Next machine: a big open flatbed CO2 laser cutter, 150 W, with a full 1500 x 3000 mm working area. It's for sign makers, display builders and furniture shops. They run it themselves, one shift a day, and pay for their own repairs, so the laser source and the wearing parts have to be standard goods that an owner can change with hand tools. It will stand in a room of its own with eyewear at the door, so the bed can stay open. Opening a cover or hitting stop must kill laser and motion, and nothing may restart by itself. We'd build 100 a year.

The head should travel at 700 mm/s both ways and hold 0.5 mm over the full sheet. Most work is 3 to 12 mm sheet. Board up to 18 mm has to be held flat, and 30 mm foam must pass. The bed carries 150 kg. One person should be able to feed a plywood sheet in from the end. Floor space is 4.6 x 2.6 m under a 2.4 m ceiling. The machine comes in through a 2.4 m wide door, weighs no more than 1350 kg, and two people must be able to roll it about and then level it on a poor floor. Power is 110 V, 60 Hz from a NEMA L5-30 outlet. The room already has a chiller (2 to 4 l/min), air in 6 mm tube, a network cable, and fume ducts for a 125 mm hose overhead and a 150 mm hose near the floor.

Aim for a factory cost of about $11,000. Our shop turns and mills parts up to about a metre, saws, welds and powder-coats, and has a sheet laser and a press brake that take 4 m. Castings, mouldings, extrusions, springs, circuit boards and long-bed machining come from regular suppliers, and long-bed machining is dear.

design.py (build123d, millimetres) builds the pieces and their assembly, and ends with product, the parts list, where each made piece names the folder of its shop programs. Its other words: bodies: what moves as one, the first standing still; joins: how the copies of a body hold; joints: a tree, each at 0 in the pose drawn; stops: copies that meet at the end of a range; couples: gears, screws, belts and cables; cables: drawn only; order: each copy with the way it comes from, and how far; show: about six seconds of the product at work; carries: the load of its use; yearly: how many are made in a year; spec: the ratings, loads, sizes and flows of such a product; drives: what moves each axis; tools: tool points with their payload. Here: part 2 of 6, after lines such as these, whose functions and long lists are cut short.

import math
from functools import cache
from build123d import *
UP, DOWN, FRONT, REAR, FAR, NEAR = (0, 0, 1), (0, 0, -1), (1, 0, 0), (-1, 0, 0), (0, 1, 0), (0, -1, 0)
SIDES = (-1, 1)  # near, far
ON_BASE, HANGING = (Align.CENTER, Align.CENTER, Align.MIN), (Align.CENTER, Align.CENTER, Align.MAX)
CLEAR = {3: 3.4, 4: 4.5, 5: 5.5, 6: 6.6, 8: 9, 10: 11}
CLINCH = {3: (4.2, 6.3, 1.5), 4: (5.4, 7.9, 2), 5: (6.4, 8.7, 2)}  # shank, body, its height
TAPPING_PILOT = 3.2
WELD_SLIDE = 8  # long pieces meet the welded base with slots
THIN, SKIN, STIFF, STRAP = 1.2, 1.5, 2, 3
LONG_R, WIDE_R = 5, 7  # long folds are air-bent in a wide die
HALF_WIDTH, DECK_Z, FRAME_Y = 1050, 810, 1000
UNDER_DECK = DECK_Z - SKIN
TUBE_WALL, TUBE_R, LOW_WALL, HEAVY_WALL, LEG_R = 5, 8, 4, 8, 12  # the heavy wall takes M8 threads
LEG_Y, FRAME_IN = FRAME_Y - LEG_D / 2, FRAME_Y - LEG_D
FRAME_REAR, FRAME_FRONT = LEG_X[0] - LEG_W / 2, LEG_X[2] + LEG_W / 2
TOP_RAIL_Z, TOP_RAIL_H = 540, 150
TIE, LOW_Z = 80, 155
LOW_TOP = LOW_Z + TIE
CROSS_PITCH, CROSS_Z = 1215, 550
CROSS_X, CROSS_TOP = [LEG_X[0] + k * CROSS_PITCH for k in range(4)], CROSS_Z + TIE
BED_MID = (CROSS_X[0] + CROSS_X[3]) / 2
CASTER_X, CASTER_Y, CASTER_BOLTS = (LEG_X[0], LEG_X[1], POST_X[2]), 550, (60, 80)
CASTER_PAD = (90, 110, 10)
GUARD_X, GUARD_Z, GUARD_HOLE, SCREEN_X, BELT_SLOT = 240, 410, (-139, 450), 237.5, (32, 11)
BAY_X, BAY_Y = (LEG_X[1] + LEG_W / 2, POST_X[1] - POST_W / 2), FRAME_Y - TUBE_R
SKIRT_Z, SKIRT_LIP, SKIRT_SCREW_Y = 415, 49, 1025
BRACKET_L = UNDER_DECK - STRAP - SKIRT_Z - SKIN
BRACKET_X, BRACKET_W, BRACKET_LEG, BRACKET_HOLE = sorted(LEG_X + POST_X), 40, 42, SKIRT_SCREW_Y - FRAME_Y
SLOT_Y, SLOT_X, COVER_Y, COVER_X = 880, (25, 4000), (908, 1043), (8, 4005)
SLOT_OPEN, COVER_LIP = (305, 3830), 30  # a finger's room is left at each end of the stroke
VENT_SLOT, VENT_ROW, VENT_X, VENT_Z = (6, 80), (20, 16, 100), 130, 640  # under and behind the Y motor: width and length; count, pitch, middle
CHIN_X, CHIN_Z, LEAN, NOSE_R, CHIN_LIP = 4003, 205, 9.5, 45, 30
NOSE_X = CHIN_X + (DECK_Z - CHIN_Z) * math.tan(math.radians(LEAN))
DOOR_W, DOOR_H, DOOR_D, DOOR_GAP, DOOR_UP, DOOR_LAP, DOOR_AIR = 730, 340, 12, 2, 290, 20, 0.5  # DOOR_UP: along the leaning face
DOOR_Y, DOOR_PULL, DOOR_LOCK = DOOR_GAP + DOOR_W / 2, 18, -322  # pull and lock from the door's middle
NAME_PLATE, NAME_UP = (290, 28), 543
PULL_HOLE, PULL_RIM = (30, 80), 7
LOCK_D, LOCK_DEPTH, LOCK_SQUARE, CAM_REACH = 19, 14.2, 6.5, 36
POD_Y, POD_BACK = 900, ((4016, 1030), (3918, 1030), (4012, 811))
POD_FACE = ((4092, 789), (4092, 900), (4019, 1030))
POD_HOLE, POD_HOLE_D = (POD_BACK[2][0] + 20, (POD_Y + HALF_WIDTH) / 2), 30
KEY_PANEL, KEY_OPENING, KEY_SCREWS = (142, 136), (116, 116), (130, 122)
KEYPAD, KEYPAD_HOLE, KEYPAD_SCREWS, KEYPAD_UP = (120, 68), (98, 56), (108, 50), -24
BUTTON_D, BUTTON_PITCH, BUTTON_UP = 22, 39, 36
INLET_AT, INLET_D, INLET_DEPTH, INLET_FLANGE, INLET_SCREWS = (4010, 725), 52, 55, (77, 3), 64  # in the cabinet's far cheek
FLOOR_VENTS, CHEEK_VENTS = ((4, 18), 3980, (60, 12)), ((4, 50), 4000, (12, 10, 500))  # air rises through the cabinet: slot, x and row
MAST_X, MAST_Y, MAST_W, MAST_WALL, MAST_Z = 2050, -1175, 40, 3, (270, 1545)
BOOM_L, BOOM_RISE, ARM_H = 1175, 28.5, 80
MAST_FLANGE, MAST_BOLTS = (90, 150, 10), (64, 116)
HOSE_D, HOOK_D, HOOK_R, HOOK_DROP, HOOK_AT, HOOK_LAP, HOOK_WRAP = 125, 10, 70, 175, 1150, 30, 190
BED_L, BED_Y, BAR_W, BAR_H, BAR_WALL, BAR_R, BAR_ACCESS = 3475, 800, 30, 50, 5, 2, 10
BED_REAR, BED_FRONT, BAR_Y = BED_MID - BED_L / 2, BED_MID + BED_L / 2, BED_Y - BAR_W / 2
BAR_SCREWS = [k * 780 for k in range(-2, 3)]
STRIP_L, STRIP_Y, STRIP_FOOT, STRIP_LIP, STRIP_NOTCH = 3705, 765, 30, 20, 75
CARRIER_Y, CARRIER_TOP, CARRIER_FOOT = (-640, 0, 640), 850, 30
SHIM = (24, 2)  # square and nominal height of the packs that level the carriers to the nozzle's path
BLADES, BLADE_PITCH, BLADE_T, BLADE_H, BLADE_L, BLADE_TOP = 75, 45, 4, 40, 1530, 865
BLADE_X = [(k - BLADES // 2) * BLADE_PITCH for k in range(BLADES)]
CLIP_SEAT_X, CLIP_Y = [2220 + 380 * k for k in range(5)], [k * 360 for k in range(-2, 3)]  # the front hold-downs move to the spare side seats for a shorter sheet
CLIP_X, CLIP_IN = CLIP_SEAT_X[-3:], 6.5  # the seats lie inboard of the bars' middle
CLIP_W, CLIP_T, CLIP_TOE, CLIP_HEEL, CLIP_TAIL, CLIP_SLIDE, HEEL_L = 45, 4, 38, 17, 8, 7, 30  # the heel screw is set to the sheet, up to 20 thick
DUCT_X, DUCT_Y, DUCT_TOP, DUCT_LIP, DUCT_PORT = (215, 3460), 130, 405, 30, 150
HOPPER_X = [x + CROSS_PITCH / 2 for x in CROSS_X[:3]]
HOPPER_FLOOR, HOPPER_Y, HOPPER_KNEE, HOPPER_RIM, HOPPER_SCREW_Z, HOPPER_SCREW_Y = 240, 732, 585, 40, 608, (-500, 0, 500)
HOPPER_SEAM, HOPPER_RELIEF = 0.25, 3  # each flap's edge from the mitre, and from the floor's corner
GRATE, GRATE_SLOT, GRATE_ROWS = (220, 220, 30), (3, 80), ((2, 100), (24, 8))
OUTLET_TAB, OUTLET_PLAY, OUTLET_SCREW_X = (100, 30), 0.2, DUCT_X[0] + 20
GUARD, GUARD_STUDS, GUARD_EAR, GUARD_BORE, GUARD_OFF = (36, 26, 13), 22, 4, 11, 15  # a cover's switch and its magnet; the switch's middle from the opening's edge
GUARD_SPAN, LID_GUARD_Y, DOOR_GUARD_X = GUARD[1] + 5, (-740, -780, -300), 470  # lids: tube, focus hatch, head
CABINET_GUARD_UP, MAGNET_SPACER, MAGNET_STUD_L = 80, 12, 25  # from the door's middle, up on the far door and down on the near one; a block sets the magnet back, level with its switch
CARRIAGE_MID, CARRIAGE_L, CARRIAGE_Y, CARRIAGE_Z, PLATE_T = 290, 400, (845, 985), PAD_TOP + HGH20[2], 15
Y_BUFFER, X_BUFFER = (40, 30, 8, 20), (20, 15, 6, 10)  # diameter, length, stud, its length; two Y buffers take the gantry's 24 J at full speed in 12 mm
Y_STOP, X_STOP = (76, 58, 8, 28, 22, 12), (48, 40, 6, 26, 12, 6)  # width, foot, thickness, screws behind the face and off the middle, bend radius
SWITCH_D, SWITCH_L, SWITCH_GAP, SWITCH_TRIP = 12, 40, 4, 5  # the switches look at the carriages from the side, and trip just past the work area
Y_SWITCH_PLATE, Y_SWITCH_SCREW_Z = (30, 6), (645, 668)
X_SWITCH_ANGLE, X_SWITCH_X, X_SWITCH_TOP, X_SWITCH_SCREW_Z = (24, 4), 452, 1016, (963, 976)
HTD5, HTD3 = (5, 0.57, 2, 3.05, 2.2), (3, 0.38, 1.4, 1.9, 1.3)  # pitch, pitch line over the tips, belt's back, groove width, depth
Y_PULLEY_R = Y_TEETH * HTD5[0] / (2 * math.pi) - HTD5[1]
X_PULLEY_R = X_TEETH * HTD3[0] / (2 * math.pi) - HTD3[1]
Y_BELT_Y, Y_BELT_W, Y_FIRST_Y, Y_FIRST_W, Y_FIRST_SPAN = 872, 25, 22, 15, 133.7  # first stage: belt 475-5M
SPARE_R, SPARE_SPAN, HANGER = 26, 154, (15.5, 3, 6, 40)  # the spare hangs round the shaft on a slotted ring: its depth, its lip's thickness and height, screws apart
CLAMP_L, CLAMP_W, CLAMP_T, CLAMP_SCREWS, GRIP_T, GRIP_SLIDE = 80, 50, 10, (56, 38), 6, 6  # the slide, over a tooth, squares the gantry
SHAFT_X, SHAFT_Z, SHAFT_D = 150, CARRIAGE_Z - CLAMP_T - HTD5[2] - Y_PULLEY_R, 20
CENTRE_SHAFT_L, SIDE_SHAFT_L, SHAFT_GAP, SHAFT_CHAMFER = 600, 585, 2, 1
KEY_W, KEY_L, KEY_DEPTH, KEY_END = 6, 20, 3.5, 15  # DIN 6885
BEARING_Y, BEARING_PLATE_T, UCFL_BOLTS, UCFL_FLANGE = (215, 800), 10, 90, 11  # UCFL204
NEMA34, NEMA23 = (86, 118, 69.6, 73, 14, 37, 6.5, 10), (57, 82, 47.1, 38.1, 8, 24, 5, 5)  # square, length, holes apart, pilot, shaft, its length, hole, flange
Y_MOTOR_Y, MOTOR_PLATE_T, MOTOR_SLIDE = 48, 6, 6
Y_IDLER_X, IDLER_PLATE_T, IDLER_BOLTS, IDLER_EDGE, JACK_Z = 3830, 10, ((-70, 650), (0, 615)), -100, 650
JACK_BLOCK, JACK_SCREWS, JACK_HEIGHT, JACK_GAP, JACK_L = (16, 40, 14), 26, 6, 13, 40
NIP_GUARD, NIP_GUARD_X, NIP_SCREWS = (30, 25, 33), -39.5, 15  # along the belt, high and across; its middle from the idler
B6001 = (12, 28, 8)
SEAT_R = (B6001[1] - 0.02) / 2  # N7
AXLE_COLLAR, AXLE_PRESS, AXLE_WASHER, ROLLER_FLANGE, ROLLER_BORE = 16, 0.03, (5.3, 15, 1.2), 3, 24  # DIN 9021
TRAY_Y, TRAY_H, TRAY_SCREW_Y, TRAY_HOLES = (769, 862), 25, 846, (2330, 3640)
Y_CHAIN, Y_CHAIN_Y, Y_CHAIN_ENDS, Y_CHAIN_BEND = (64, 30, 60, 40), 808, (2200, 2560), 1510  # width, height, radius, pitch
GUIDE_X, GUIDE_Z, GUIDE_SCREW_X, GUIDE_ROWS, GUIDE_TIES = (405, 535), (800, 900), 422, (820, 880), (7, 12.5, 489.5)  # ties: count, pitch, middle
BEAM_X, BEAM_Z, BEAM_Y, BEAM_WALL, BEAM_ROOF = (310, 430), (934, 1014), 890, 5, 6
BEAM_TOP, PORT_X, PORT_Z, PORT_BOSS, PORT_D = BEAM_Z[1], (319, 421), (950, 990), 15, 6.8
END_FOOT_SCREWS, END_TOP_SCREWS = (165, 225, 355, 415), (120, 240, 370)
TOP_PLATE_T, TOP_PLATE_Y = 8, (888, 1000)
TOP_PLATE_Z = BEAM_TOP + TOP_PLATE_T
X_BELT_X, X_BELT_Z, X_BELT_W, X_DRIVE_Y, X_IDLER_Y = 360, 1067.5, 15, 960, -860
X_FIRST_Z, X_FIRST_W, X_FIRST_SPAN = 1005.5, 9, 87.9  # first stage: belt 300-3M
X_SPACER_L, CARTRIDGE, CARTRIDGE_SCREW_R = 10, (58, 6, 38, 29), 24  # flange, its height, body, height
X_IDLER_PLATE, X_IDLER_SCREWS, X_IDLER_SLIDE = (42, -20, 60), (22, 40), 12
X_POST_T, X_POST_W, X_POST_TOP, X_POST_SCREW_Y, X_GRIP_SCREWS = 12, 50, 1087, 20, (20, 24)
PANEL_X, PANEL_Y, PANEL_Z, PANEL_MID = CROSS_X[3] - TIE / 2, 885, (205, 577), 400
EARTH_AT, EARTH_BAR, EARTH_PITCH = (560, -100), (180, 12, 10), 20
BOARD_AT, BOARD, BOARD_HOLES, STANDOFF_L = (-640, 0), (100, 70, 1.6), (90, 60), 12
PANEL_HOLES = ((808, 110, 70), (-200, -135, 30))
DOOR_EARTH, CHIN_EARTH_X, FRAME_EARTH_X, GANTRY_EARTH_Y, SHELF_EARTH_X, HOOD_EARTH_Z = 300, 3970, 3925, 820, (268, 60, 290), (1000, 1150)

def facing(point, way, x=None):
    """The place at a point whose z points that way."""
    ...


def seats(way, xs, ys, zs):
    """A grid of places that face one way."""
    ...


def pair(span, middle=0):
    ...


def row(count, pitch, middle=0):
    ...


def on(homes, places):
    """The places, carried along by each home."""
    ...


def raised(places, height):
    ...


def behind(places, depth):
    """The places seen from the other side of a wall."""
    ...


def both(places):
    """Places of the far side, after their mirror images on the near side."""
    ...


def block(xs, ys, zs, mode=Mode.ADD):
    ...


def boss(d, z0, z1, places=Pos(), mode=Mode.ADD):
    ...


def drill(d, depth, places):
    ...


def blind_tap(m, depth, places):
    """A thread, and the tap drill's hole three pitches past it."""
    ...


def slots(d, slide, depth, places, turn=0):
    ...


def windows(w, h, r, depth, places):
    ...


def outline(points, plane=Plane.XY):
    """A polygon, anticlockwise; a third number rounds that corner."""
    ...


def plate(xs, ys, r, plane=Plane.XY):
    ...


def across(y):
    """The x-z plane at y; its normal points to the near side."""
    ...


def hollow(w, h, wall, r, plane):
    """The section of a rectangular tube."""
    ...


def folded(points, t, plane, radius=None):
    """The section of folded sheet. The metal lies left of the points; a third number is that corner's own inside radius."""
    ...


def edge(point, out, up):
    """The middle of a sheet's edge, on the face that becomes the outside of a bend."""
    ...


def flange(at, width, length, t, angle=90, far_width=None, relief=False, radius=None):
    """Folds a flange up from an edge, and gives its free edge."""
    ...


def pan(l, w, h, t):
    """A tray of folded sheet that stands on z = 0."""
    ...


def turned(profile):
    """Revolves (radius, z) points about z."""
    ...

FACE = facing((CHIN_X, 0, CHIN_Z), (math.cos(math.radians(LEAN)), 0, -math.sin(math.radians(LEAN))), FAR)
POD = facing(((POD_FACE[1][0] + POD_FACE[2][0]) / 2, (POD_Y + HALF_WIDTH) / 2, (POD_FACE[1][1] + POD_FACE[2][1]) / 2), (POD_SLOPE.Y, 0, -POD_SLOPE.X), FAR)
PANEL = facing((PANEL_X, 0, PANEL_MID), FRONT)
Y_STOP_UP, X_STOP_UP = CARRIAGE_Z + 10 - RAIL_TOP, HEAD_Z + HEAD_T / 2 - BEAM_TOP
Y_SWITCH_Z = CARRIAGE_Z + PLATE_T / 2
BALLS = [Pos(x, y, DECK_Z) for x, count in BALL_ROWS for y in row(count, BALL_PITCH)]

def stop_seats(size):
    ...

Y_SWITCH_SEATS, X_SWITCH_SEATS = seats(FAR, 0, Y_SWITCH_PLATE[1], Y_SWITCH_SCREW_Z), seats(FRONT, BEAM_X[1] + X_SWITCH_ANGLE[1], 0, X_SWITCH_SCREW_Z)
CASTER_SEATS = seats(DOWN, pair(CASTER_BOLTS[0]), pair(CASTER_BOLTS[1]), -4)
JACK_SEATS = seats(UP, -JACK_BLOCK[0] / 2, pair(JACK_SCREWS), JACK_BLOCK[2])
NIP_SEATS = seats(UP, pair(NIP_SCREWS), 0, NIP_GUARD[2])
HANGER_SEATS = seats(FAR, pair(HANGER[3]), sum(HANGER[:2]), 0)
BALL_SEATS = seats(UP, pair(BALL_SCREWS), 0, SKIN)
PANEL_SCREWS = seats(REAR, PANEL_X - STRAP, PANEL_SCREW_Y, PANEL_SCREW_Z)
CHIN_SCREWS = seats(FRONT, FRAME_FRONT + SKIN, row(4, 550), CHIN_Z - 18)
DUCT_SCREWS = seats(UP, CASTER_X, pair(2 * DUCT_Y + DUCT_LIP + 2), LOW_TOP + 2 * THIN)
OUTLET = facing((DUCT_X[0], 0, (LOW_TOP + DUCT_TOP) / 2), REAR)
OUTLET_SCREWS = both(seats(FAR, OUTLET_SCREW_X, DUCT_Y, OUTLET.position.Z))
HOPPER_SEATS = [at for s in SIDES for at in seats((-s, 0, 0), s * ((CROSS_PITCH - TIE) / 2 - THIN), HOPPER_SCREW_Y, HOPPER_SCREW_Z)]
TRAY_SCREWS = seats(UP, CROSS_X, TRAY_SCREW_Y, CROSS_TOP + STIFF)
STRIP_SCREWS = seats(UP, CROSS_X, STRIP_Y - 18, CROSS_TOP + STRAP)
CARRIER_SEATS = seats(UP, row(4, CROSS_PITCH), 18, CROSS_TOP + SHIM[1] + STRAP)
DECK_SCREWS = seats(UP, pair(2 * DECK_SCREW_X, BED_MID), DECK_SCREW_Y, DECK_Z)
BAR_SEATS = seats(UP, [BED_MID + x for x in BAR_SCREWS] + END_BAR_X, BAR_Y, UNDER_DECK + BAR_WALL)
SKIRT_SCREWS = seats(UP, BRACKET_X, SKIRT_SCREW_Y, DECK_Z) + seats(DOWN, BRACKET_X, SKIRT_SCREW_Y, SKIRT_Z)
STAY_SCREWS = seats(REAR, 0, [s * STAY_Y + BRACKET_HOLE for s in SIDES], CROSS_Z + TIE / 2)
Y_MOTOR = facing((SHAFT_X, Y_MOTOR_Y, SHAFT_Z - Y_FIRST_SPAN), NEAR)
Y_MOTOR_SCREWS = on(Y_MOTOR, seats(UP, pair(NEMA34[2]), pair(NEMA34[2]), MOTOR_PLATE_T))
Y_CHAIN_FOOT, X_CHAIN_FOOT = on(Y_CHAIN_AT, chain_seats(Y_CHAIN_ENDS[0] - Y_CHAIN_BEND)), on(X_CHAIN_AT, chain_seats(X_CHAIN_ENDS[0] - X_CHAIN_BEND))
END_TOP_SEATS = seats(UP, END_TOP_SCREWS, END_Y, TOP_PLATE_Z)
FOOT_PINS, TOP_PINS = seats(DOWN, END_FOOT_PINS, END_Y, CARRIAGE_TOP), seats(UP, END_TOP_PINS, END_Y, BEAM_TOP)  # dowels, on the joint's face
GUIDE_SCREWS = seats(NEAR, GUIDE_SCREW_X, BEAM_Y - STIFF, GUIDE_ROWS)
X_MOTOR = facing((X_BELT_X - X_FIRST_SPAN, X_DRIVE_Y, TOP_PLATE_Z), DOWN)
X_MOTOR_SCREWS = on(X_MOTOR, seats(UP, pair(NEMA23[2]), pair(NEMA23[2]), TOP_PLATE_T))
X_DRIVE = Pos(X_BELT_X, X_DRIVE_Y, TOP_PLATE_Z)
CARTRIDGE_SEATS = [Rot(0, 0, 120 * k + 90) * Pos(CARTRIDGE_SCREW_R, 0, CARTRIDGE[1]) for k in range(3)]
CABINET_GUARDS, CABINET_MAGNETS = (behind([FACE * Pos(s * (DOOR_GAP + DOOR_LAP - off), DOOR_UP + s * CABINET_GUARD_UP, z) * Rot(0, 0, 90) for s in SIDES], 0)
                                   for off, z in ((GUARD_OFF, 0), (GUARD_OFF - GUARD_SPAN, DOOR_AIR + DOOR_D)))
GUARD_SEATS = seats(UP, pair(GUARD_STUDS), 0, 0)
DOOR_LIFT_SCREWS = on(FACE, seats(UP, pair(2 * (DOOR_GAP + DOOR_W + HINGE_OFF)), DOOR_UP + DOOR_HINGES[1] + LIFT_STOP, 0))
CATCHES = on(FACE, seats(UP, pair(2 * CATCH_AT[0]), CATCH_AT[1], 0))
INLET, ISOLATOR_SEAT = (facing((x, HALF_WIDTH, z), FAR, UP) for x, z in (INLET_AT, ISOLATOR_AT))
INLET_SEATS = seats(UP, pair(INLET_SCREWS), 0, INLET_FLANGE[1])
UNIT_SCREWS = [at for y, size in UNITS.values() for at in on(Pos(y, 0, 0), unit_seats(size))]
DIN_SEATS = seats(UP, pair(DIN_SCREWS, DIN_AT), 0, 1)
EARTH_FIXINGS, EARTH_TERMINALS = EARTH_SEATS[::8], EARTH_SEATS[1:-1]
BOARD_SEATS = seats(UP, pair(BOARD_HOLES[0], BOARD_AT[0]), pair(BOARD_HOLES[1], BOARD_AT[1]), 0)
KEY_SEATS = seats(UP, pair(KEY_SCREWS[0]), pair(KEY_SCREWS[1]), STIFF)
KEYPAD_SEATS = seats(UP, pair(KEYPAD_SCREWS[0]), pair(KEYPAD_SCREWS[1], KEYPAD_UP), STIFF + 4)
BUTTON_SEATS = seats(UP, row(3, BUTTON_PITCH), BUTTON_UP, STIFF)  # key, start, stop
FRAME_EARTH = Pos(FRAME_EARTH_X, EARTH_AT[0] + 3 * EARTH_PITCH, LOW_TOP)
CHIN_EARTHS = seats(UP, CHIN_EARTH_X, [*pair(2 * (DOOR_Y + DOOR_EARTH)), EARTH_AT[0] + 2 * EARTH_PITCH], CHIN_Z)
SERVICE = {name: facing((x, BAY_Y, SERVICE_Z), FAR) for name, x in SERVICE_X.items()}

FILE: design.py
@cache
def make_cross_member():
    home = Pos(CROSS_X[1], 0, CROSS_Z + TIE / 2).inverse()
    with BuildPart() as member:
        extrude(hollow(TIE, TIE, TUBE_WALL, TUBE_R, Plane.XZ), FRAME_IN, both=True)
        drill(5, STRAP + TUBE_WALL, on(home, [*both(STRIP_SCREWS[1:2]), TRAY_SCREWS[1]]))
        drill(5, STRAP + SHIM[1] + TUBE_WALL, on([home * Pos(BED_MID, y, 0) for y in CARRIER_Y], CARRIER_SEATS[1]))
        drill(5, THIN + TUBE_WALL, on([home * Pos(x, 0, 0) for x in HOPPER_X[:2]], HOPPER_SEATS))
    return member.part


def make_front_member():
    with BuildPart() as member:
        add(make_cross_member())
        drill(5, STRAP + TUBE_WALL, on(Pos(CROSS_X[3], 0, CROSS_Z + TIE / 2).inverse(), PANEL_SCREWS))
    return member.part


def caster_tie(half):
    with BuildPart() as tie:
        extrude(hollow(TIE, TIE, TUBE_WALL, TUBE_R, Plane.XZ), half, both=True)
        home = Pos(CASTER_X[0], 0, LOW_Z + TIE / 2).inverse()
        drill(5, 2 * THIN + TUBE_WALL, on(home, DUCT_SCREWS))
    return tie.part


def make_leg_tie():
    return caster_tie(FRAME_IN)


def make_rail_tie():
    return caster_tie(FRAME_Y - TIE)


def make_caster_pad():
    with BuildPart() as pad:
        extrude(plate(pair(CASTER_PAD[0]), pair(CASTER_PAD[1]), 5), CASTER_PAD[2])
        drill(8, 4 + CASTER_PAD[2], CASTER_SEATS)
    return pad.part


def make_drive_guard():
    """With the rear cover's floor, it shuts the Y drive in from below"""
    with BuildPart() as guard:
        block((GUARD_X, GUARD_X + STRAP), pair(2 * (FRAME_IN - 1)), (GUARD_Z, CROSS_Z))
        drill(PANEL_HOLES[1][2], STRAP, seats(REAR, GUARD_X, *GUARD_HOLE))
    return guard.part


def make_drive_screen():
    """It shuts the Y drive off from the bed; the belts run through slots too low for a finger"""
    with BuildPart() as screen:
        block((SCREEN_X, SCREEN_X + STIFF), pair(2 * (FRAME_IN - 1)), (CROSS_TOP, UNDER_DECK - STRAP - 1.5))
        windows(*BELT_SLOT, 3, STIFF, seats(REAR, SCREEN_X, pair(2 * Y_BELT_Y), pair(2 * Y_PULLEY_R, SHAFT_Z)))
    return screen.part


def make_front_screen():
    """It shuts the electrical cabinet off from the smoke under the bed"""
    x = 2 * BED_MID - SCREEN_X
    with BuildPart() as screen:
        block((x - STIFF, x), pair(2 * (FRAME_IN - 1)), (CROSS_TOP, UNDER_DECK - STRAP - 1.5))
        block((x - STIFF, x), pair(2 * (SLOT_Y - 1)), (CROSS_TOP, UNDER_DECK - 0.5))
    return screen.part


def make_front_tie():
    with BuildPart() as tie:
        extrude(hollow(TIE, TIE, TUBE_WALL, TUBE_R, Plane.XZ), FRAME_IN, both=True)
        drill(5, STRAP + TUBE_WALL, on(Pos(CROSS_X[3], 0, LOW_Z + TIE / 2).inverse(), PANEL_SCREWS + CHIN_SCREWS))
        drill(4, TUBE_WALL, on(Pos(CROSS_X[3], 0, LOW_Z + TIE / 2).inverse(), FRAME_EARTH))
    return tie.part


@cache
def make_bay_panel():
    with BuildPart() as panel:
        block(BAY_X, (BAY_Y - STIFF, BAY_Y), (LOW_TOP, TOP_RAIL_Z))
    return panel.part


def make_service_panel():
    with BuildPart() as panel:
        add(make_bay_panel())
        drill(16.4, STIFF, [SERVICE[name] for name in ("water in", "water out", "air")])
        drill(BUTTON_D + 0.3, STIFF, SERVICE["data"])
    return panel.part


def u_bracket(length):
    """A strip with both ends folded up, and holes for clinch nuts."""
    with BuildPart() as bracket:
        extrude(folded([(0, BRACKET_LEG), (0, 0), (length, 0), (length, BRACKET_LEG)], STRAP, Plane.XZ), BRACKET_W / 2, both=True)
        drill(CLINCH[5][0], length, seats(REAR, 0, 0, BRACKET_HOLE))
    return bracket.part


def make_skirt_bracket():
    return u_bracket(BRACKET_L)


def make_cover_stay():
    return u_bracket(CROSS_X[0] - TIE / 2 - SKIN)


def make_bearing_bracket():
    root, low = CROSS_X[0] - TIE / 2 - SHAFT_X, CROSS_Z + TUBE_R - SHAFT_Z
    with BuildPart() as bracket:
        extrude(outline([(root, low), (root, 36, 6), (-65, 36, 6), (-65, -36, 20), (root - 40, low)], Plane.XZ), -BEARING_PLATE_T)
        slots(SHAFT_D + 6, 60, BEARING_PLATE_T, seats(NEAR, 0, 0, 30), 90)
        drill(10, BEARING_PLATE_T, seats(NEAR, pair(UCFL_BOLTS), 0, 0))
        drill(5, BEARING_PLATE_T, seats(NEAR, pair(HANGER[3]), 0, 0))  # for the spare belt's hanger
    return bracket.part


def make_y_motor_plate():
    with BuildPart() as mount:
        extrude(plate((-55, CROSS_X[0] - TIE / 2 - SHAFT_X), pair(110), 2), MOTOR_PLATE_T)
        slots(NEMA34[3] + 0.5, MOTOR_SLIDE, MOTOR_PLATE_T, Pos(0, 0, MOTOR_PLATE_T), 90)
        slots(CLEAR[6] + 0.4, MOTOR_SLIDE, MOTOR_PLATE_T, on(Y_MOTOR.inverse(), Y_MOTOR_SCREWS), 90)
    return mount.part


# Hose post

def make_mast_flange():
    with BuildPart() as foot:
        extrude(plate(pair(MAST_FLANGE[0]), pair(MAST_FLANGE[1]), 6), MAST_FLANGE[2])
        drill(CLEAR[8] + 1.5, MAST_FLANGE[2], seats(UP, pair(MAST_BOLTS[0]), pair(MAST_BOLTS[1]), MAST_FLANGE[2]))
        drill(20, MAST_FLANGE[2], Pos(0, 0, MAST_FLANGE[2]))
    return foot.part


def make_mast_arm():
    with BuildPart() as arm:
        extrude(hollow(MAST_W, ARM_H, MAST_WALL, MAST_WALL + 2, Plane.XY), -MAST_Y - MAST_W / 2 - FRAME_Y - MAST_FLANGE[2])
    return arm.part


MITRE = (90 - BOOM_RISE) / 2


def make_mast():
    height = MAST_Z[1] - MAST_Z[0]
    with BuildPart() as mast:
        extrude(hollow(MAST_W, MAST_W, MAST_WALL, MAST_WALL + 2, Plane.XY), height + MAST_W)
        split(bisect_by=Plane(Pos(0, 0, height) * Rot(-MITRE, 0, 0)), keep=Keep.BOTTOM)
    return mast.part


def make_boom():
    with BuildPart() as boom:
        extrude(hollow(MAST_W, MAST_W, MAST_WALL, MAST_WALL + 2, Plane.XY.offset(-MAST_W)), BOOM_L + MAST_W)
        split(bisect_by=Plane(Rot(MITRE, 0, 0)), keep=Keep.TOP)
    return boom.part


def make_hose_hook():
    """A rod that hangs from the boom's side and curls up round the hose."""
    with BuildPart() as hook:
        with BuildLine(Plane.YZ) as path:
            Line((0, HOOK_LAP), (0, -HOOK_DROP))
            JernArc((0, -HOOK_DROP), (0, -1), HOOK_R, -HOOK_WRAP)
        with BuildSketch(Plane.XY.offset(HOOK_LAP)):
            Circle(HOOK_D / 2)
        sweep(path=path.wire())
    return hook.part


# Extraction under the bed

def make_duct():
    lip, low = DUCT_Y + DUCT_LIP, LOW_TOP + THIN
    with BuildPart() as duct:
        extrude(folded([(-lip, low), (THIN - DUCT_Y, low), (THIN - DUCT_Y, DUCT_TOP - THIN), (DUCT_Y - THIN, DUCT_TOP - THIN), (DUCT_Y - THIN, low), (lip, low)],
                       THIN, Plane.YZ.offset(DUCT_X[0]), WIDE_R), DUCT_X[1] - DUCT_X[0])
        drill(DUCT_PORT, THIN, seats(UP, HOPPER_X, 0, DUCT_TOP))
        drill(CLEAR[5], THIN, DUCT_SCREWS)
        drill(CLEAR[4], THIN, OUTLET_SCREWS)
    return duct.part


def make_duct_floor():
    with BuildPart() as floor:
        block(DUCT_X, pair(2 * (DUCT_Y + DUCT_LIP)), (LOW_TOP, LOW_TOP + THIN))
        drill(CLEAR[5], 2 * THIN, DUCT_SCREWS)
    return floor.part


@cache
def make_duct_end():
    with BuildPart() as end:
        extrude(plate(pair(2 * DUCT_Y), pair(DUCT_TOP - LOW_TOP), 2), THIN)
    return end.part


def make_duct_outlet():
    """It comes off with two screws, so that the duct can be swept out from the rear."""
    with BuildPart() as end:
        add(make_duct_end())
        for s in SIDES:
            flange(edge((s * (DUCT_Y - 3 * THIN - OUTLET_PLAY), 0, THIN), (s, 0, 0), DOWN), *OUTLET_TAB, THIN, relief=True)
        drill(CLINCH[4][0], 2 * THIN + OUTLET_PLAY, on(OUTLET.inverse(), OUTLET_SCREWS))
        drill(DUCT_PORT - 1 - 2 * SKIN, THIN, Pos(0, 0, THIN))
    return end.part


def spigot(hose, length):
    with BuildPart() as tube:
        boss(hose - 1, 0, length)
        boss(hose - 1 - 2 * SKIN, 0, length, mode=Mode.SUBTRACT)
    return tube.part


def make_duct_spigot():
    return spigot(DUCT_PORT, 60)


def hopper_slope(reach):
    """A flap's angle, and how far its two bends reach from their corners."""
    slope = math.atan2(HOPPER_KNEE - DUCT_TOP, reach - HOPPER_FLOOR / 2)
    return slope, *((LONG_R + THIN) * math.tan(a / 2) for a in (slope, math.pi / 2 - slope))


def make_hopper():
    """The flaps meet in mitres; the tack welds that close these four seams are not drawn"""
    mouth, root = ((CROSS_PITCH - TIE) / 2, HOPPER_Y), HOPPER_FLOOR / 2 - HOPPER_RELIEF
    with BuildPart() as hopper:
        Box(HOPPER_FLOOR, HOPPER_FLOOR, THIN, align=ON_BASE)
        for out, reach, wide in ((FRONT, *mouth), (REAR, *mouth), (FAR, *mouth[::-1]), (NEAR, *mouth[::-1])):
            (slope, lower, upper), (next_slope, next_lower, _) = hopper_slope(reach), hopper_slope(wide)
            length = (reach - HOPPER_FLOOR / 2 - lower) / math.cos(slope) - lower - upper
            heights = [(lower + run) * math.sin(slope) + THIN * math.cos(slope) for run in (HOPPER_RELIEF, length)]
            low, high = (HOPPER_FLOOR / 2 + next_lower + (z - THIN / math.cos(next_slope)) / math.tan(next_slope) - HOPPER_SEAM for z in heights)
            knee = flange(edge(Vector(out) * (HOPPER_FLOOR / 2), out, UP), 2 * root, length, THIN, math.degrees(slope), radius=LONG_R)
            side = [(root, -length), (low, HOPPER_RELIEF - length), (high, 0)]
            extrude(outline([*side, *[(-u, v) for u, v in side[::-1]]], Plane(knee)), THIN)
            rim = flange(knee, 2 * high, HOPPER_RIM, THIN, 90 - math.degrees(slope), radius=LONG_R)
            side = [(high, -HOPPER_RIM), (wide - THIN - HOPPER_SEAM, HOPPER_RELIEF - HOPPER_RIM), (wide - THIN - HOPPER_SEAM, 0)]
            extrude(outline([*side, *[(-u, v) for u, v in side[::-1]]], Plane(rim)), THIN)
        drill(DUCT_PORT, THIN, Pos(0, 0, THIN))
        drill(CLEAR[5], THIN, on(Pos(0, 0, -DUCT_TOP), HOPPER_SEATS))
    return hopper.part


def make_hopper_grate():
    """It stands upside down over the port and keeps offcuts and embers out of the duct; they are taken out from above, between lifted blades."""
    with BuildPart() as grate:
        pan(*GRATE, THIN)
        slots(*GRATE_SLOT, THIN, seats(UP, row(*GRATE_ROWS[0]), row(*GRATE_ROWS[1]), THIN))
    return grate.part


# Bed

def make_deck_strip():
    with BuildPart() as strip:
        extrude(folded([(STRIP_Y - STRIP_FOOT, CROSS_TOP), (STRIP_Y + STRAP, CROSS_TOP), (STRIP_Y + STRAP, UNDER_DECK - STRAP), (SLOT_Y - STRAP, UNDER_DECK - STRAP),
                        (SLOT_Y - STRAP, DECK_Z - STRIP_LIP)], STRAP, Plane.YZ, WIDE_R), STRIP_L / 2, both=True)
        for s in SIDES:
            block((s * (STRIP_L / 2 - STRIP_NOTCH), s * STRIP_L), (STRIP_Y, SLOT_Y), (UNDER_DECK - 40, DECK_Z), Mode.SUBTRACT)
        home = Pos(-BED_MID, 0, 0)
        slots(CLEAR[5], WELD_SLIDE, STRAP, on(home, STRIP_SCREWS))
        drill(CLINCH[5][0], SKIN + STRAP, on(home, DECK_SCREWS))
        drill(CLINCH[5][0], BAR_WALL + STRAP, on(home, BAR_SEATS))
    return strip.part


def make_blade_carrier():
    with BuildPart() as carrier:
        extrude(folded([(0, CARRIER_TOP), (0, CROSS_TOP + SHIM[1]), (CARRIER_FOOT, CROSS_TOP + SHIM[1])], STRAP, Plane.YZ), STRIP_L / 2, both=True)
        for s in SIDES:
            block((s * (BED_L / 2 - BAR_W - 2), s * STRIP_L), (0, STRAP), (UNDER_DECK, CARRIER_TOP), Mode.SUBTRACT)
        with Locations(*[(x, 0, BLADE_TOP - BLADE_H) for x in BLADE_X]):
            Box(BLADE_T + 0.3, 2 * STRAP, BLADE_H, align=ON_BASE, mode=Mode.SUBTRACT)
        slots(CLEAR[5], WELD_SLIDE, STRAP, CARRIER_SEATS)
    return carrier.part


def make_blade():
    """Stock flat bar, sawn to length."""
    with BuildPart() as blade:
        Box(BLADE_T, BLADE_L, BLADE_H, align=ON_BASE)
    return blade.part


def bed_bar(length, bolts, clips):
    """Its screws go in through the roof and clamp the floor."""
    with BuildPart() as bar:
        extrude(hollow(BAR_W, BAR_H, BAR_WALL, BAR_R, Plane.YZ), length / 2, both=True)
        drill(BAR_ACCESS, BAR_WALL, seats(UP, bolts, 0, BAR_H / 2))
        drill(CLEAR[5], BAR_WALL, seats(DOWN, bolts, 0, -BAR_H / 2))
        drill(5, BAR_WALL, seats(UP, clips, CLIP_IN, BAR_H / 2))
    return bar.part


def make_side_bar():
    return bed_bar(BED_L - 2 * BAR_W, BAR_SCREWS, [s * (x - BED_MID) for s in SIDES for x in CLIP_SEAT_X])


def make_end_bar():
    return bed_bar(2 * BED_Y, pair(2 * BAR_Y), CLIP_Y)


def make_hold_down():
    """A strap on a heel screw; its slot lets the toe reach 16 over a sheet of 1500."""
    with BuildPart() as clip:
        extrude(plate((-CLIP_HEEL - CLIP_TAIL, CLIP_TOE), pair(CLIP_W), 5), CLIP_T)
        slots(CLEAR[5], CLIP_SLIDE, CLIP_T, Pos(-CLIP_SLIDE / 2, 0, CLIP_T))
        drill(5, CLIP_T, Pos(-CLIP_HEEL, 0, CLIP_T))
    return clip.part


# Skirts, covers and front cabinet

def make_skirt():
    half = (DECK_Z - SKIRT_Z) / 2
    with BuildPart() as skirt:
        extrude(folded([(-SKIRT_LIP, -half), (0, -half), (0, half), (-SKIRT_LIP, half)], SKIN, Plane.YZ, LONG_R), FRAME_FRONT)
        for lip in (SKIRT_SCREWS[:len(BRACKET_X)], SKIRT_SCREWS[len(BRACKET_X):]):
            slots(CLEAR[5], WELD_SLIDE, SKIN, on(Pos(0, -HALF_WIDTH, -SKIRT_Z - half), lip))
    return skirt.part


@cache
def make_far_slot_cover():
    """Shut over pulley and idler; along the gantry's slot its edge is folded down, which stiffens it."""
    outer = WIDE_R + STRAP
    with BuildPart() as cover:
        block(COVER_X, (SLOT_Y + 1, COVER_Y[1]), (UNDER_DECK - STRAP, UNDER_DECK))
        block(SLOT_OPEN, (SLOT_Y, COVER_Y[0] + outer), (UNDER_DECK - STRAP, UNDER_DECK), Mode.SUBTRACT)
        flange(edge((sum(SLOT_OPEN) / 2, COVER_Y[0] + outer, UNDER_DECK), NEAR, DOWN), SLOT_OPEN[1] - SLOT_OPEN[0] - 4 * STRAP, COVER_LIP - outer, STRAP, relief=True, radius=WIDE_R)
        slots(CLEAR[8], WELD_SLIDE, STRAP, seats(UP, BRACKET_X, SKIRT_SCREW_Y, UNDER_DECK))  # wide, to set the gap to the gantry
    return cover.part


def make_near_slot_cover():
    with BuildPart() as cover:
        add(make_far_slot_cover())
        mirror(about=Plane.XZ, mode=Mode.REPLACE)
    return cover.part


def make_rear_cover():
    side = HALF_WIDTH - SKIN - 0.5
    with BuildPart() as cover:
        extrude(folded([(BED_REAR, DECK_Z), (0, DECK_Z), (0, SKIRT_Z), (GUARD_X - 2, SKIRT_Z)], SKIN, Plane.XZ, LONG_R), side, both=True)
        for s in SIDES:
            block((0, BED_REAR), (s * FRAME_Y, s * side), (DECK_Z - 8, DECK_Z), Mode.SUBTRACT)
            block((0, BED_REAR), (s * FRAME_Y, s * side), (SKIRT_Z, SKIRT_Z + 8), Mode.SUBTRACT)
            block((FRAME_REAR - 2, BED_REAR), (s * (FRAME_IN - 2), s * side), (SKIRT_Z, SKIRT_Z + SKIN), Mode.SUBTRACT)
            block((SLOT_X[0], BED_REAR), (s * SLOT_Y, s * side), (UNDER_DECK, DECK_Z), Mode.SUBTRACT)
        drill(CLEAR[5], SKIN, both(DECK_SCREWS) + STAY_SCREWS)
        slots(*VENT_SLOT, SKIN, seats(DOWN, VENT_X, row(*VENT_ROW), SKIRT_Z))
        slots(*VENT_SLOT, SKIN, seats(REAR, 0, row(*VENT_ROW), VENT_Z), 90)
    return cover.part


def nose(plane):
    """The cabinet as seen from the side."""
    return outline([(FRAME_FRONT, CHIN_Z), (CHIN_X, CHIN_Z, LONG_R + SKIN), (NOSE_X, DECK_Z, NOSE_R), (FRAME_FRONT, DECK_Z)], plane)


def make_front_panel():
    side, lip = HALF_WIDTH - SKIN, FRAME_FRONT + SKIN
    step = (SKIRT_Z + 4 - CHIN_Z) / math.cos(math.radians(LEAN))
    with BuildPart() as panel:
        extrude(folded([(lip, CHIN_Z - CHIN_LIP), (lip, CHIN_Z), (CHIN_X, CHIN_Z), (NOSE_X, DECK_Z, NOSE_R - SKIN), (BED_FRONT, DECK_Z)], SKIN, Plane.XZ, LONG_R), side, both=True)
        for s in SIDES:
            with Locations(FACE * Pos(s * (FRAME_Y - SKIN + 50), step, 0)):
                Box(100, 400, 200, align=(Align.CENTER, Align.MAX, Align.CENTER), mode=Mode.SUBTRACT)
            block((FRAME_FRONT, FRAME_FRONT + 8), (s * (FRAME_IN - 10), s * side), (CHIN_Z - CHIN_LIP, CHIN_Z + SKIN), Mode.SUBTRACT)
            block((BED_FRONT, SLOT_X[1]), (s * SLOT_Y, s * FRAME_Y), (UNDER_DECK, DECK_Z), Mode.SUBTRACT)
            block((BED_FRONT, FRAME_FRONT), (s * FRAME_Y, s * side), (UNDER_DECK, DECK_Z), Mode.SUBTRACT)
        windows(DOOR_W - 2 * DOOR_LAP, DOOR_H - 2 * DOOR_LAP, 8, SKIN, on(FACE, seats(UP, pair(2 * DOOR_Y), DOOR_UP, 0)))
        drill(CLEAR[5], SKIN, both(DECK_SCREWS))
        slots(CLEAR[5], WELD_SLIDE, SKIN, CHIN_SCREWS)
        drill(TAPPING_PILOT, 2 * SKIN, on(BALLS, BALL_SEATS))
        drill(POD_HOLE_D, SKIN, Pos(*POD_HOLE, DECK_Z))
        drill(4, SKIN, behind(CHIN_EARTHS + on(CABINET_GUARDS, GUARD_SEATS), 0))
        drill(CLINCH[4][0], SKIN, DOOR_LIFT_SCREWS)
        drill(CLEAR[3], SKIN, CATCHES)
        slots(*FLOOR_VENTS[0], SKIN, seats(DOWN, FLOOR_VENTS[1], row(*FLOOR_VENTS[2]), CHIN_Z))
    return panel.part


@cache
def cheek_blank():
    with BuildPart() as cheek:
        extrude(folded([(FRAME_Y, CHIN_Z), (FRAME_Y, SKIRT_Z), (HALF_WIDTH, SKIRT_Z), (HALF_WIDTH, DECK_Z)], SKIN, Plane.YZ.offset(FRAME_FRONT)), NOSE_X - FRAME_FRONT)
        extrude(nose(across(HALF_WIDTH)), HALF_WIDTH, mode=Mode.INTERSECT)
    return cheek.part


def make_far_cheek():
    """The mains comes in here, straight into the locked cabinet."""
    with BuildPart() as cheek:
        add(cheek_blank())
        drill(INLET_D + 1, SKIN, INLET)
        drill(CLINCH[4][0], INLET_FLANGE[1] + SKIN, on(INLET, INLET_SEATS))
        drill(BUTTON_D + 0.3, SKIN, ISOLATOR_SEAT)
        slots(*CHEEK_VENTS[0], SKIN, seats(FAR, CHEEK_VENTS[1], HALF_WIDTH, row(*CHEEK_VENTS[2])))
    return cheek.part


def make_near_cheek():
    with BuildPart() as cheek:
        add(cheek_blank())
        mirror(about=Plane.XZ, mode=Mode.REPLACE)
    return cheek.part


def make_front_door():
    with BuildPart() as door:
        pan(DOOR_W, DOOR_H, DOOR_D, THIN)
        windows(*PULL_HOLE, 6, THIN, Pos(DOOR_PULL, 0, THIN))
        drill(LOCK_D + 0.3, THIN, Pos(DOOR_LOCK, 0, THIN))
        drill(4, THIN, [Pos(DOOR_EARTH, 0, THIN), *seats(UP, DOOR_LAP - DOOR_W / 2 + GUARD_SPAN - GUARD_OFF, pair(GUARD_STUDS, -CABINET_GUARD_UP), THIN)])
    return door.part


def make_magnet_spacer():
    with BuildPart() as spacer:
        extrude(plate(pair(GUARD[0]), pair(GUARD[1]), 2), MAGNET_SPACER)
        drill(CLEAR[4], MAGNET_SPACER, raised(GUARD_SEATS, MAGNET_SPACER))
    return spacer.part


def lock_cam(crank):
    """The tongue of a cam lock; its hub lies just under z = 0 and its tip stands crank higher."""
    with BuildPart() as cam:
        path = [(-10, -STIFF), (13, -STIFF), (13 + crank, crank - STIFF), (CAM_REACH, crank - STIFF)] if crank else [(-10, -STIFF), (CAM_REACH, -STIFF)]
        extrude(folded(path, STIFF, Plane.XZ), 9, both=True)
        fillet([e for e in cam.edges().filter_by(Axis.Z) if e.center().X < -9 or e.center().X > CAM_REACH - 1], 4)
        block(pair(LOCK_SQUARE + 0.2), pair(LOCK_SQUARE + 0.2), (-STIFF, 0), Mode.SUBTRACT)
    return cam.part


def make_flat_cam():
    return lock_cam(0)


def make_cranked_cam():
    return lock_cam(DOOR_D + SKIN - 2 * SKIN)


def make_name_plate():
    with BuildPart() as badge:
        extrude(plate(pair(NAME_PLATE[0]), pair(NAME_PLATE[1]), 3), STIFF)
    return badge.part


def make_pod_side():
    with BuildPart() as side:
        extrude(outline([(POD_BACK[2][0], POD_FACE[0][1]), *POD_FACE, (*POD_BACK[1], 2 * STIFF), (POD_BACK[2][0], DECK_Z)], Plane.XZ), -STIFF)
        extrude(nose(Plane.XZ), -STIFF, mode=Mode.SUBTRACT)
    return side.part


def make_pod_back():
    with BuildPart() as back:
        extrude(folded(POD_BACK, STIFF, across(HALF_WIDTH - STIFF)), HALF_WIDTH - POD_Y - 2 * STIFF)
    return back.part


def make_pod_front():
    with BuildPart() as front:
        extrude(folded(POD_FACE, STIFF, across(HALF_WIDTH - STIFF)), HALF_WIDTH - POD_Y - 2 * STIFF)
        windows(*KEY_OPENING, 6, STIFF, POD)
        drill(CLINCH[3][0], 2 * STIFF, on(POD, KEY_SEATS))
    return front.part


def make_key_panel():
    with BuildPart() as panel:
        extrude(plate(pair(KEY_PANEL[0]), pair(KEY_PANEL[1]), 4), STIFF)
        windows(*KEYPAD_HOLE, 2, STIFF, Pos(0, KEYPAD_UP, STIFF))
        drill(BUTTON_D + 0.3, STIFF, BUTTON_SEATS)
        drill(CLEAR[3], STIFF, KEY_SEATS)
        drill(CLINCH[3][0], 4 + STIFF, KEYPAD_SEATS)
    return panel.part


# Electrical plate

def make_electrical_plate():
    with BuildPart() as panel:
        extrude(plate(pair(2 * PANEL_Y), [z - PANEL_MID for z in PANEL_Z], 6), -STRAP)
        slots(CLEAR[5], WELD_SLIDE, STRAP, on(PANEL.inverse(), PANEL_SCREWS))
        drill(CLINCH[4][0], 20, UNIT_SCREWS + DIN_SEATS + on(Pos(*EARTH_AT), EARTH_FIXINGS))
        drill(4.2, STRAP, BOARD_SEATS)
        for y, z, d in PANEL_HOLES:
            drill(d, STRAP, Pos(y, z, 0))
    return panel.part


def make_earth_bar():
    with BuildPart() as bar:
        Box(*EARTH_BAR, align=ON_BASE)
        drill(CLEAR[4], EARTH_BAR[2], EARTH_FIXINGS)
        drill(4, EARTH_BAR[2], EARTH_TERMINALS)
    return bar.part


def make_interlock_board():
    with BuildPart() as board:
        Box(*BOARD, align=ON_BASE)
        drill(3.2, BOARD[2], seats(UP, pair(BOARD_HOLES[0]), pair(BOARD_HOLES[1]), BOARD[2]))
    return board.part


# Drives

def stop_bracket(size, height, stud):
    width, foot, t = size[:3]
    with BuildPart() as stop:
        extrude(folded([(-foot, 0), (0, 0), (0, height + 2.5 * t)], t, Plane.XZ, size[5]), width / 2, both=True)
        drill(CLEAR[6], t, stop_seats(size))
        drill(stud, t, seats(FRONT, 0, 0, height))
    return stop.part

def make_y_stop():
    return stop_bracket(Y_STOP, Y_STOP_UP, Y_BUFFER[2])


def make_x_stop():
    return stop_bracket(X_STOP, X_STOP_UP, X_BUFFER[2])


def make_y_switch_plate():
    width, t = Y_SWITCH_PLATE
    with BuildPart() as holder:
        extrude(plate(pair(width), (Y_SWITCH_SCREW_Z[0] - 12, Y_SWITCH_Z + width / 2), 4, Plane.XZ), -t)
        drill(CLEAR[5], t, Y_SWITCH_SEATS)
        drill(SWITCH_D, t, seats(FAR, 0, t, Y_SWITCH_Z))  # M12 x 1
    return holder.part


def make_x_switch_angle():
    width, t = X_SWITCH_ANGLE
    with BuildPart() as holder:
        extrude(folded([(X_SWITCH_X + 14, X_SWITCH_TOP), (BEAM_X[1], X_SWITCH_TOP), (BEAM_X[1], X_SWITCH_SCREW_Z[0] - 9)], t, Plane.XZ), width / 2, both=True)
        drill(CLEAR[5], t, X_SWITCH_SEATS)
        drill(SWITCH_D, t, seats(UP, X_SWITCH_X, 0, X_SWITCH_TOP))  # M12 x 1
    return holder.part


CENTRE_KEYS = [*pair(CENTRE_SHAFT_L - 2 * KEY_END), Y_FIRST_Y]
SIDE_KEYS = pair(SIDE_SHAFT_L - 2 * KEY_END)


def keyed_shaft(length, keys):
    with BuildPart() as shaft:
        Cylinder(SHAFT_D / 2, length, rotation=(0, 90, 0))
        chamfer(shaft.edges().filter_by(GeomType.CIRCLE), SHAFT_CHAMFER)
        slots(KEY_W, KEY_L - KEY_W, KEY_DEPTH, seats(UP, keys, 0, SHAFT_D / 2))
    return shaft.part


def make_centre_shaft():
    return keyed_shaft(CENTRE_SHAFT_L, CENTRE_KEYS)


def make_side_shaft():
    return keyed_shaft(SIDE_SHAFT_L, SIDE_KEYS)


def make_belt_hanger():
    """A ring, slotted to pass over the cross shaft; the spare short belt hangs on it behind a lip."""
    depth, lip, rim = HANGER[:3]
    with BuildPart() as hanger:
        boss(2 * SPARE_R, 0, depth, facing((0, 0, 0), FAR))
        boss(2 * (SPARE_R + rim), depth, depth + lip, facing((0, 0, 0), FAR))
        slots(SHAFT_D + 6, 60, depth + lip, seats(FAR, 0, depth + lip, -30), 90)
        drill(CLEAR[5], depth + lip, HANGER_SEATS)
    return hanger.part


def make_y_idler_plate():
    with BuildPart() as slide:
        extrude(outline([(IDLER_EDGE, -75, 4), (-40, -106, 10), (30, -106, 6), (30, 20, 10), (-60, 20, 10), (IDLER_EDGE, -28, 4)], Plane.XZ), IDLER_PLATE_T)
        slots(CLEAR[8], 16, IDLER_PLATE_T, [facing((x, -IDLER_PLATE_T, z - SHAFT_Z), NEAR) for x, z in IDLER_BOLTS])
        drill(B6001[0], IDLER_PLATE_T, facing((0, 0, 0), FAR))
        drill(5, IDLER_PLATE_T, seats(FAR, pair(NIP_SCREWS, NIP_GUARD_X), 0, 0))
    return slide.part


def make_nip_guard():
    """It fills the gap where the belt runs onto the idler."""
    with BuildPart() as guard:
        extrude(plate(pair(NIP_GUARD[0]), pair(NIP_GUARD[1]), 2), NIP_GUARD[2])
        drill(CLEAR[5], NIP_GUARD[2], NIP_SEATS)
    return guard.part


def make_x_idler_plate():
    with BuildPart() as slide:
        extrude(plate(pair(X_IDLER_PLATE[0]), X_IDLER_PLATE[1:], 3), IDLER_PLATE_T)
        slots(CLEAR[5], X_IDLER_SLIDE, IDLER_PLATE_T, seats(UP, pair(X_IDLER_SCREWS[0]), X_IDLER_SCREWS[1], IDLER_PLATE_T), 90)
        drill(B6001[0], IDLER_PLATE_T, Pos(0, 0, IDLER_PLATE_T))
    return slide.part


def make_jack_block():
    with BuildPart() as jack:
        extrude(plate((-JACK_BLOCK[0], 0), pair(JACK_BLOCK[1]), 2), JACK_BLOCK[2])
        drill(CLEAR[5], JACK_BLOCK[2], JACK_SEATS)
        drill(6, JACK_BLOCK[0], seats(FRONT, 0, 0, JACK_HEIGHT))
    return jack.part


Y_AXLE_UP = FRAME_IN - IDLER_PLATE_T - Y_BELT_Y - B6001[2]
X_AXLE_UP = X_BELT_Z - BEAM_TOP - IDLER_PLATE_T - B6001[2]


def axle_profile(collar):
    """A stub pressed into its plate, a collar, and the journal of two 6001 bearings; it ends short, so that the washer clamps their inner rings."""
    stub, journal, end = (B6001[0] + AXLE_PRESS) / 2, B6001[0] / 2 - 0.01, collar + 2 * B6001[2] - 0.3
    return [(0, 0.5 - IDLER_PLATE_T), (stub - 0.5, 0.5 - IDLER_PLATE_T), (stub, 1.5 - IDLER_PLATE_T), (stub, 0), (AXLE_COLLAR / 2, 0), (AXLE_COLLAR / 2, collar),
            (journal, collar), (journal, end - 0.5), (journal - 0.5, end), (0, end)]


def idler_axle(collar):
    profile = axle_profile(collar)
    with BuildPart() as axle:
        turned(profile)
        blind_tap(5, 10, Pos(0, 0, profile[-1][1]))
    return axle.part


def make_y_idler_axle():
    return idler_axle(Y_AXLE_UP)


def make_x_idler_axle():
    return idler_axle(X_AXLE_UP)


def roller_profile(r, belt):
    """A flanged roller about the belt's middle, bored for two 6001 bearings against a shoulder."""
    tread, end, rim, seat = belt / 2 + 1, belt / 2 + 1 + ROLLER_FLANGE, r + 3, SEAT_R
    return [(ROLLER_BORE / 2, -end), (rim, -end), (rim, -tread), (r, -tread), (r, tread), (rim, tread), (rim, end),
            (seat + 0.5, end), (seat, end - 0.5), (seat, -B6001[2]), (ROLLER_BORE / 2, -B6001[2])]


def make_y_idler():
    with BuildPart() as roller:
        turned(roller_profile(Y_PULLEY_R, Y_BELT_W))
    return roller.part


def make_x_idler():
    with BuildPart() as roller:
        turned(roller_profile(X_PULLEY_R, X_BELT_W))
    return roller.part


def make_y_clamp_block():
    with BuildPart() as clamp:
        extrude(plate(pair(CLAMP_L), pair(CLAMP_W), 3), CLAMP_T)
        drill(CLEAR[4], CLAMP_T, seats(UP, pair(CLAMP_SCREWS[0]), pair(CLAMP_SCREWS[1]), CLAMP_T))
    return clamp.part


Y_GRIP = (CLAMP_L, CLAMP_W, CLAMP_SCREWS, 4, row(15, HTD5[0]), 3, HTD5[4])  # length, width, screws, their thread, grooves, their width and depth
X_GRIP = (X_POST_W, 32, X_GRIP_SCREWS, 3, row(15, HTD3[0]), 2, HTD3[4])


def grip_blank(length, width):
    with BuildPart() as blank:
        extrude(plate(pair(length), pair(width), 1), -GRIP_T)
    return blank.part


def grip_plate(length, width, screws, m, grooves, groove, depth, slide=0):
    """The plate whose grooves take the teeth of both ends of the belt."""
    with BuildPart() as grip:
        add(grip_blank(length, width))
        with Locations(*[(x, 0, 0) for x in grooves]):
            Box(groove, width, depth, align=HANGING, mode=Mode.SUBTRACT)
        holes = seats(UP, pair(screws[0]), pair(screws[1]), 0)
        if slide:
            slots(CLEAR[m], slide, GRIP_T, holes)
        else:
            drill(CLEAR[m], GRIP_T, holes)
    return grip.part


def make_y_grip_plate():
    return grip_plate(*Y_GRIP, GRIP_SLIDE)


def make_x_grip_plate():
    return grip_plate(*X_GRIP)


def make_chain_tray():
    with BuildPart() as tray:
        extrude(folded([(TRAY_Y[0], CROSS_TOP + TRAY_H), (TRAY_Y[0], CROSS_TOP), (TRAY_Y[1], CROSS_TOP), (TRAY_Y[1], CROSS_TOP + TRAY_H)],
                       STIFF, Plane.YZ.offset(BED_MID), LONG_R), STRIP_L / 2, both=True)
        windows(140, Y_CHAIN[0] - 6, 8, STIFF, seats(UP, TRAY_HOLES, Y_CHAIN_Y + 2, CROSS_TOP + STIFF))
        slots(CLEAR[5], WELD_SLIDE, STIFF, TRAY_SCREWS)
        drill(CLINCH[4][0], 2 + STIFF, Y_CHAIN_FOOT)
    return tray.part


def make_cable_guide():
    """Cables and hoses are tied to it where they rise through the deck's slot; the ties are not drawn"""
    with BuildPart() as guide:
        extrude(plate(GUIDE_X, GUIDE_Z, 5, across(BEAM_Y)), STIFF)
        drill(CLEAR[5], STIFF, GUIDE_SCREWS)
        drill(4, STIFF, seats(FAR, row(*GUIDE_TIES), BEAM_Y, GUIDE_ROWS))
    return guide.part


X_SHAFT_ENDS, X_SHAFT_COLLAR = (-33, 65), (2 * B6001[2] + X_SPACER_L, X_BELT_Z - TOP_PLATE_Z - X_BELT_W / 2 - 2)
X_SHAFT_FLATS = (X_FIRST_Z - TOP_PLATE_Z - X_FIRST_W / 2 - 6, X_BELT_Z - TOP_PLATE_Z + X_BELT_W / 2 + 6)
X_SHAFT_PROFILE = [(0, X_SHAFT_ENDS[0]), (B6001[0] / 2 - 0.5, X_SHAFT_ENDS[0]), (B6001[0] / 2, X_SHAFT_ENDS[0] + 0.5), (B6001[0] / 2, X_SHAFT_COLLAR[0]),
                   (AXLE_COLLAR / 2, X_SHAFT_COLLAR[0]), (AXLE_COLLAR / 2, X_SHAFT_COLLAR[1]), (B6001[0] / 2, X_SHAFT_COLLAR[1]),
                   (B6001[0] / 2, X_SHAFT_ENDS[1] - 0.5), (B6001[0] / 2 - 0.5, X_SHAFT_ENDS[1]), (0, X_SHAFT_ENDS[1])]
FLAT_DEPTH, FLAT_L = 0.5, 6


def make_x_shaft():
    with BuildPart() as shaft:
        turned(X_SHAFT_PROFILE)
        for z in X_SHAFT_FLATS:
            block((B6001[0] / 2 - FLAT_DEPTH, B6001[0]), pair(B6001[0]), pair(FLAT_L, z), Mode.SUBTRACT)
    return shaft.part


SPACER_PROFILE = [(B6001[0] / 2 + 0.1, 0), (AXLE_COLLAR / 2, 0), (AXLE_COLLAR / 2, X_SPACER_L), (B6001[0] / 2 + 0.1, X_SPACER_L)]
CARTRIDGE_PROFILE = [(SEAT_R + 0.5, 0), (CARTRIDGE[0] / 2, 0), (CARTRIDGE[0] / 2, CARTRIDGE[1]), (CARTRIDGE[2] / 2, CARTRIDGE[1]), (CARTRIDGE[2] / 2, CARTRIDGE[3]),
                     (ROLLER_BORE / 2, CARTRIDGE[3]), (ROLLER_BORE / 2, X_SHAFT_COLLAR[0]), (SEAT_R, X_SHAFT_COLLAR[0]), (SEAT_R, 0.5)]


def make_x_spacer():
    with BuildPart() as spacer:
        turned(SPACER_PROFILE)
    return spacer.part


def make_x_cartridge():
    with BuildPart() as housing:
        turned(CARTRIDGE_PROFILE)
        drill(CLEAR[4], CARTRIDGE[1], CARTRIDGE_SEATS)
    return housing.part


def make_x_drive_plate():
    with BuildPart() as mount:
        extrude(plate((END_TOP_SCREWS[1] - 15, X_BELT_X + 40), TOP_PLATE_Y, 6, Plane.XY.offset(BEAM_TOP)), TOP_PLATE_T)
        slots(NEMA23[3] + 0.5, MOTOR_SLIDE, TOP_PLATE_T, raised(X_MOTOR, TOP_PLATE_T))
        slots(CLEAR[4] + 0.5, MOTOR_SLIDE, TOP_PLATE_T, X_MOTOR_SCREWS)
        drill(ROLLER_BORE, TOP_PLATE_T, X_DRIVE)
        drill(4, CARTRIDGE[1] + TOP_PLATE_T, on(X_DRIVE, CARTRIDGE_SEATS))
        drill(CLEAR[6], TOP_PLATE_T, END_TOP_SEATS[1:])
    return mount.part


# Gantry

CARRIAGE_HOME = Pos(-CARRIAGE_MID, 0, -CARRIAGE_Z - PLATE_T / 2)
CARRIAGE_PINS, OPTICS_PINS = on(CARRIAGE_HOME, behind(FOOT_PINS, 0)), raised(both(TOP_PINS)[:2], TOP_PLATE_T)  # on the plates' top faces
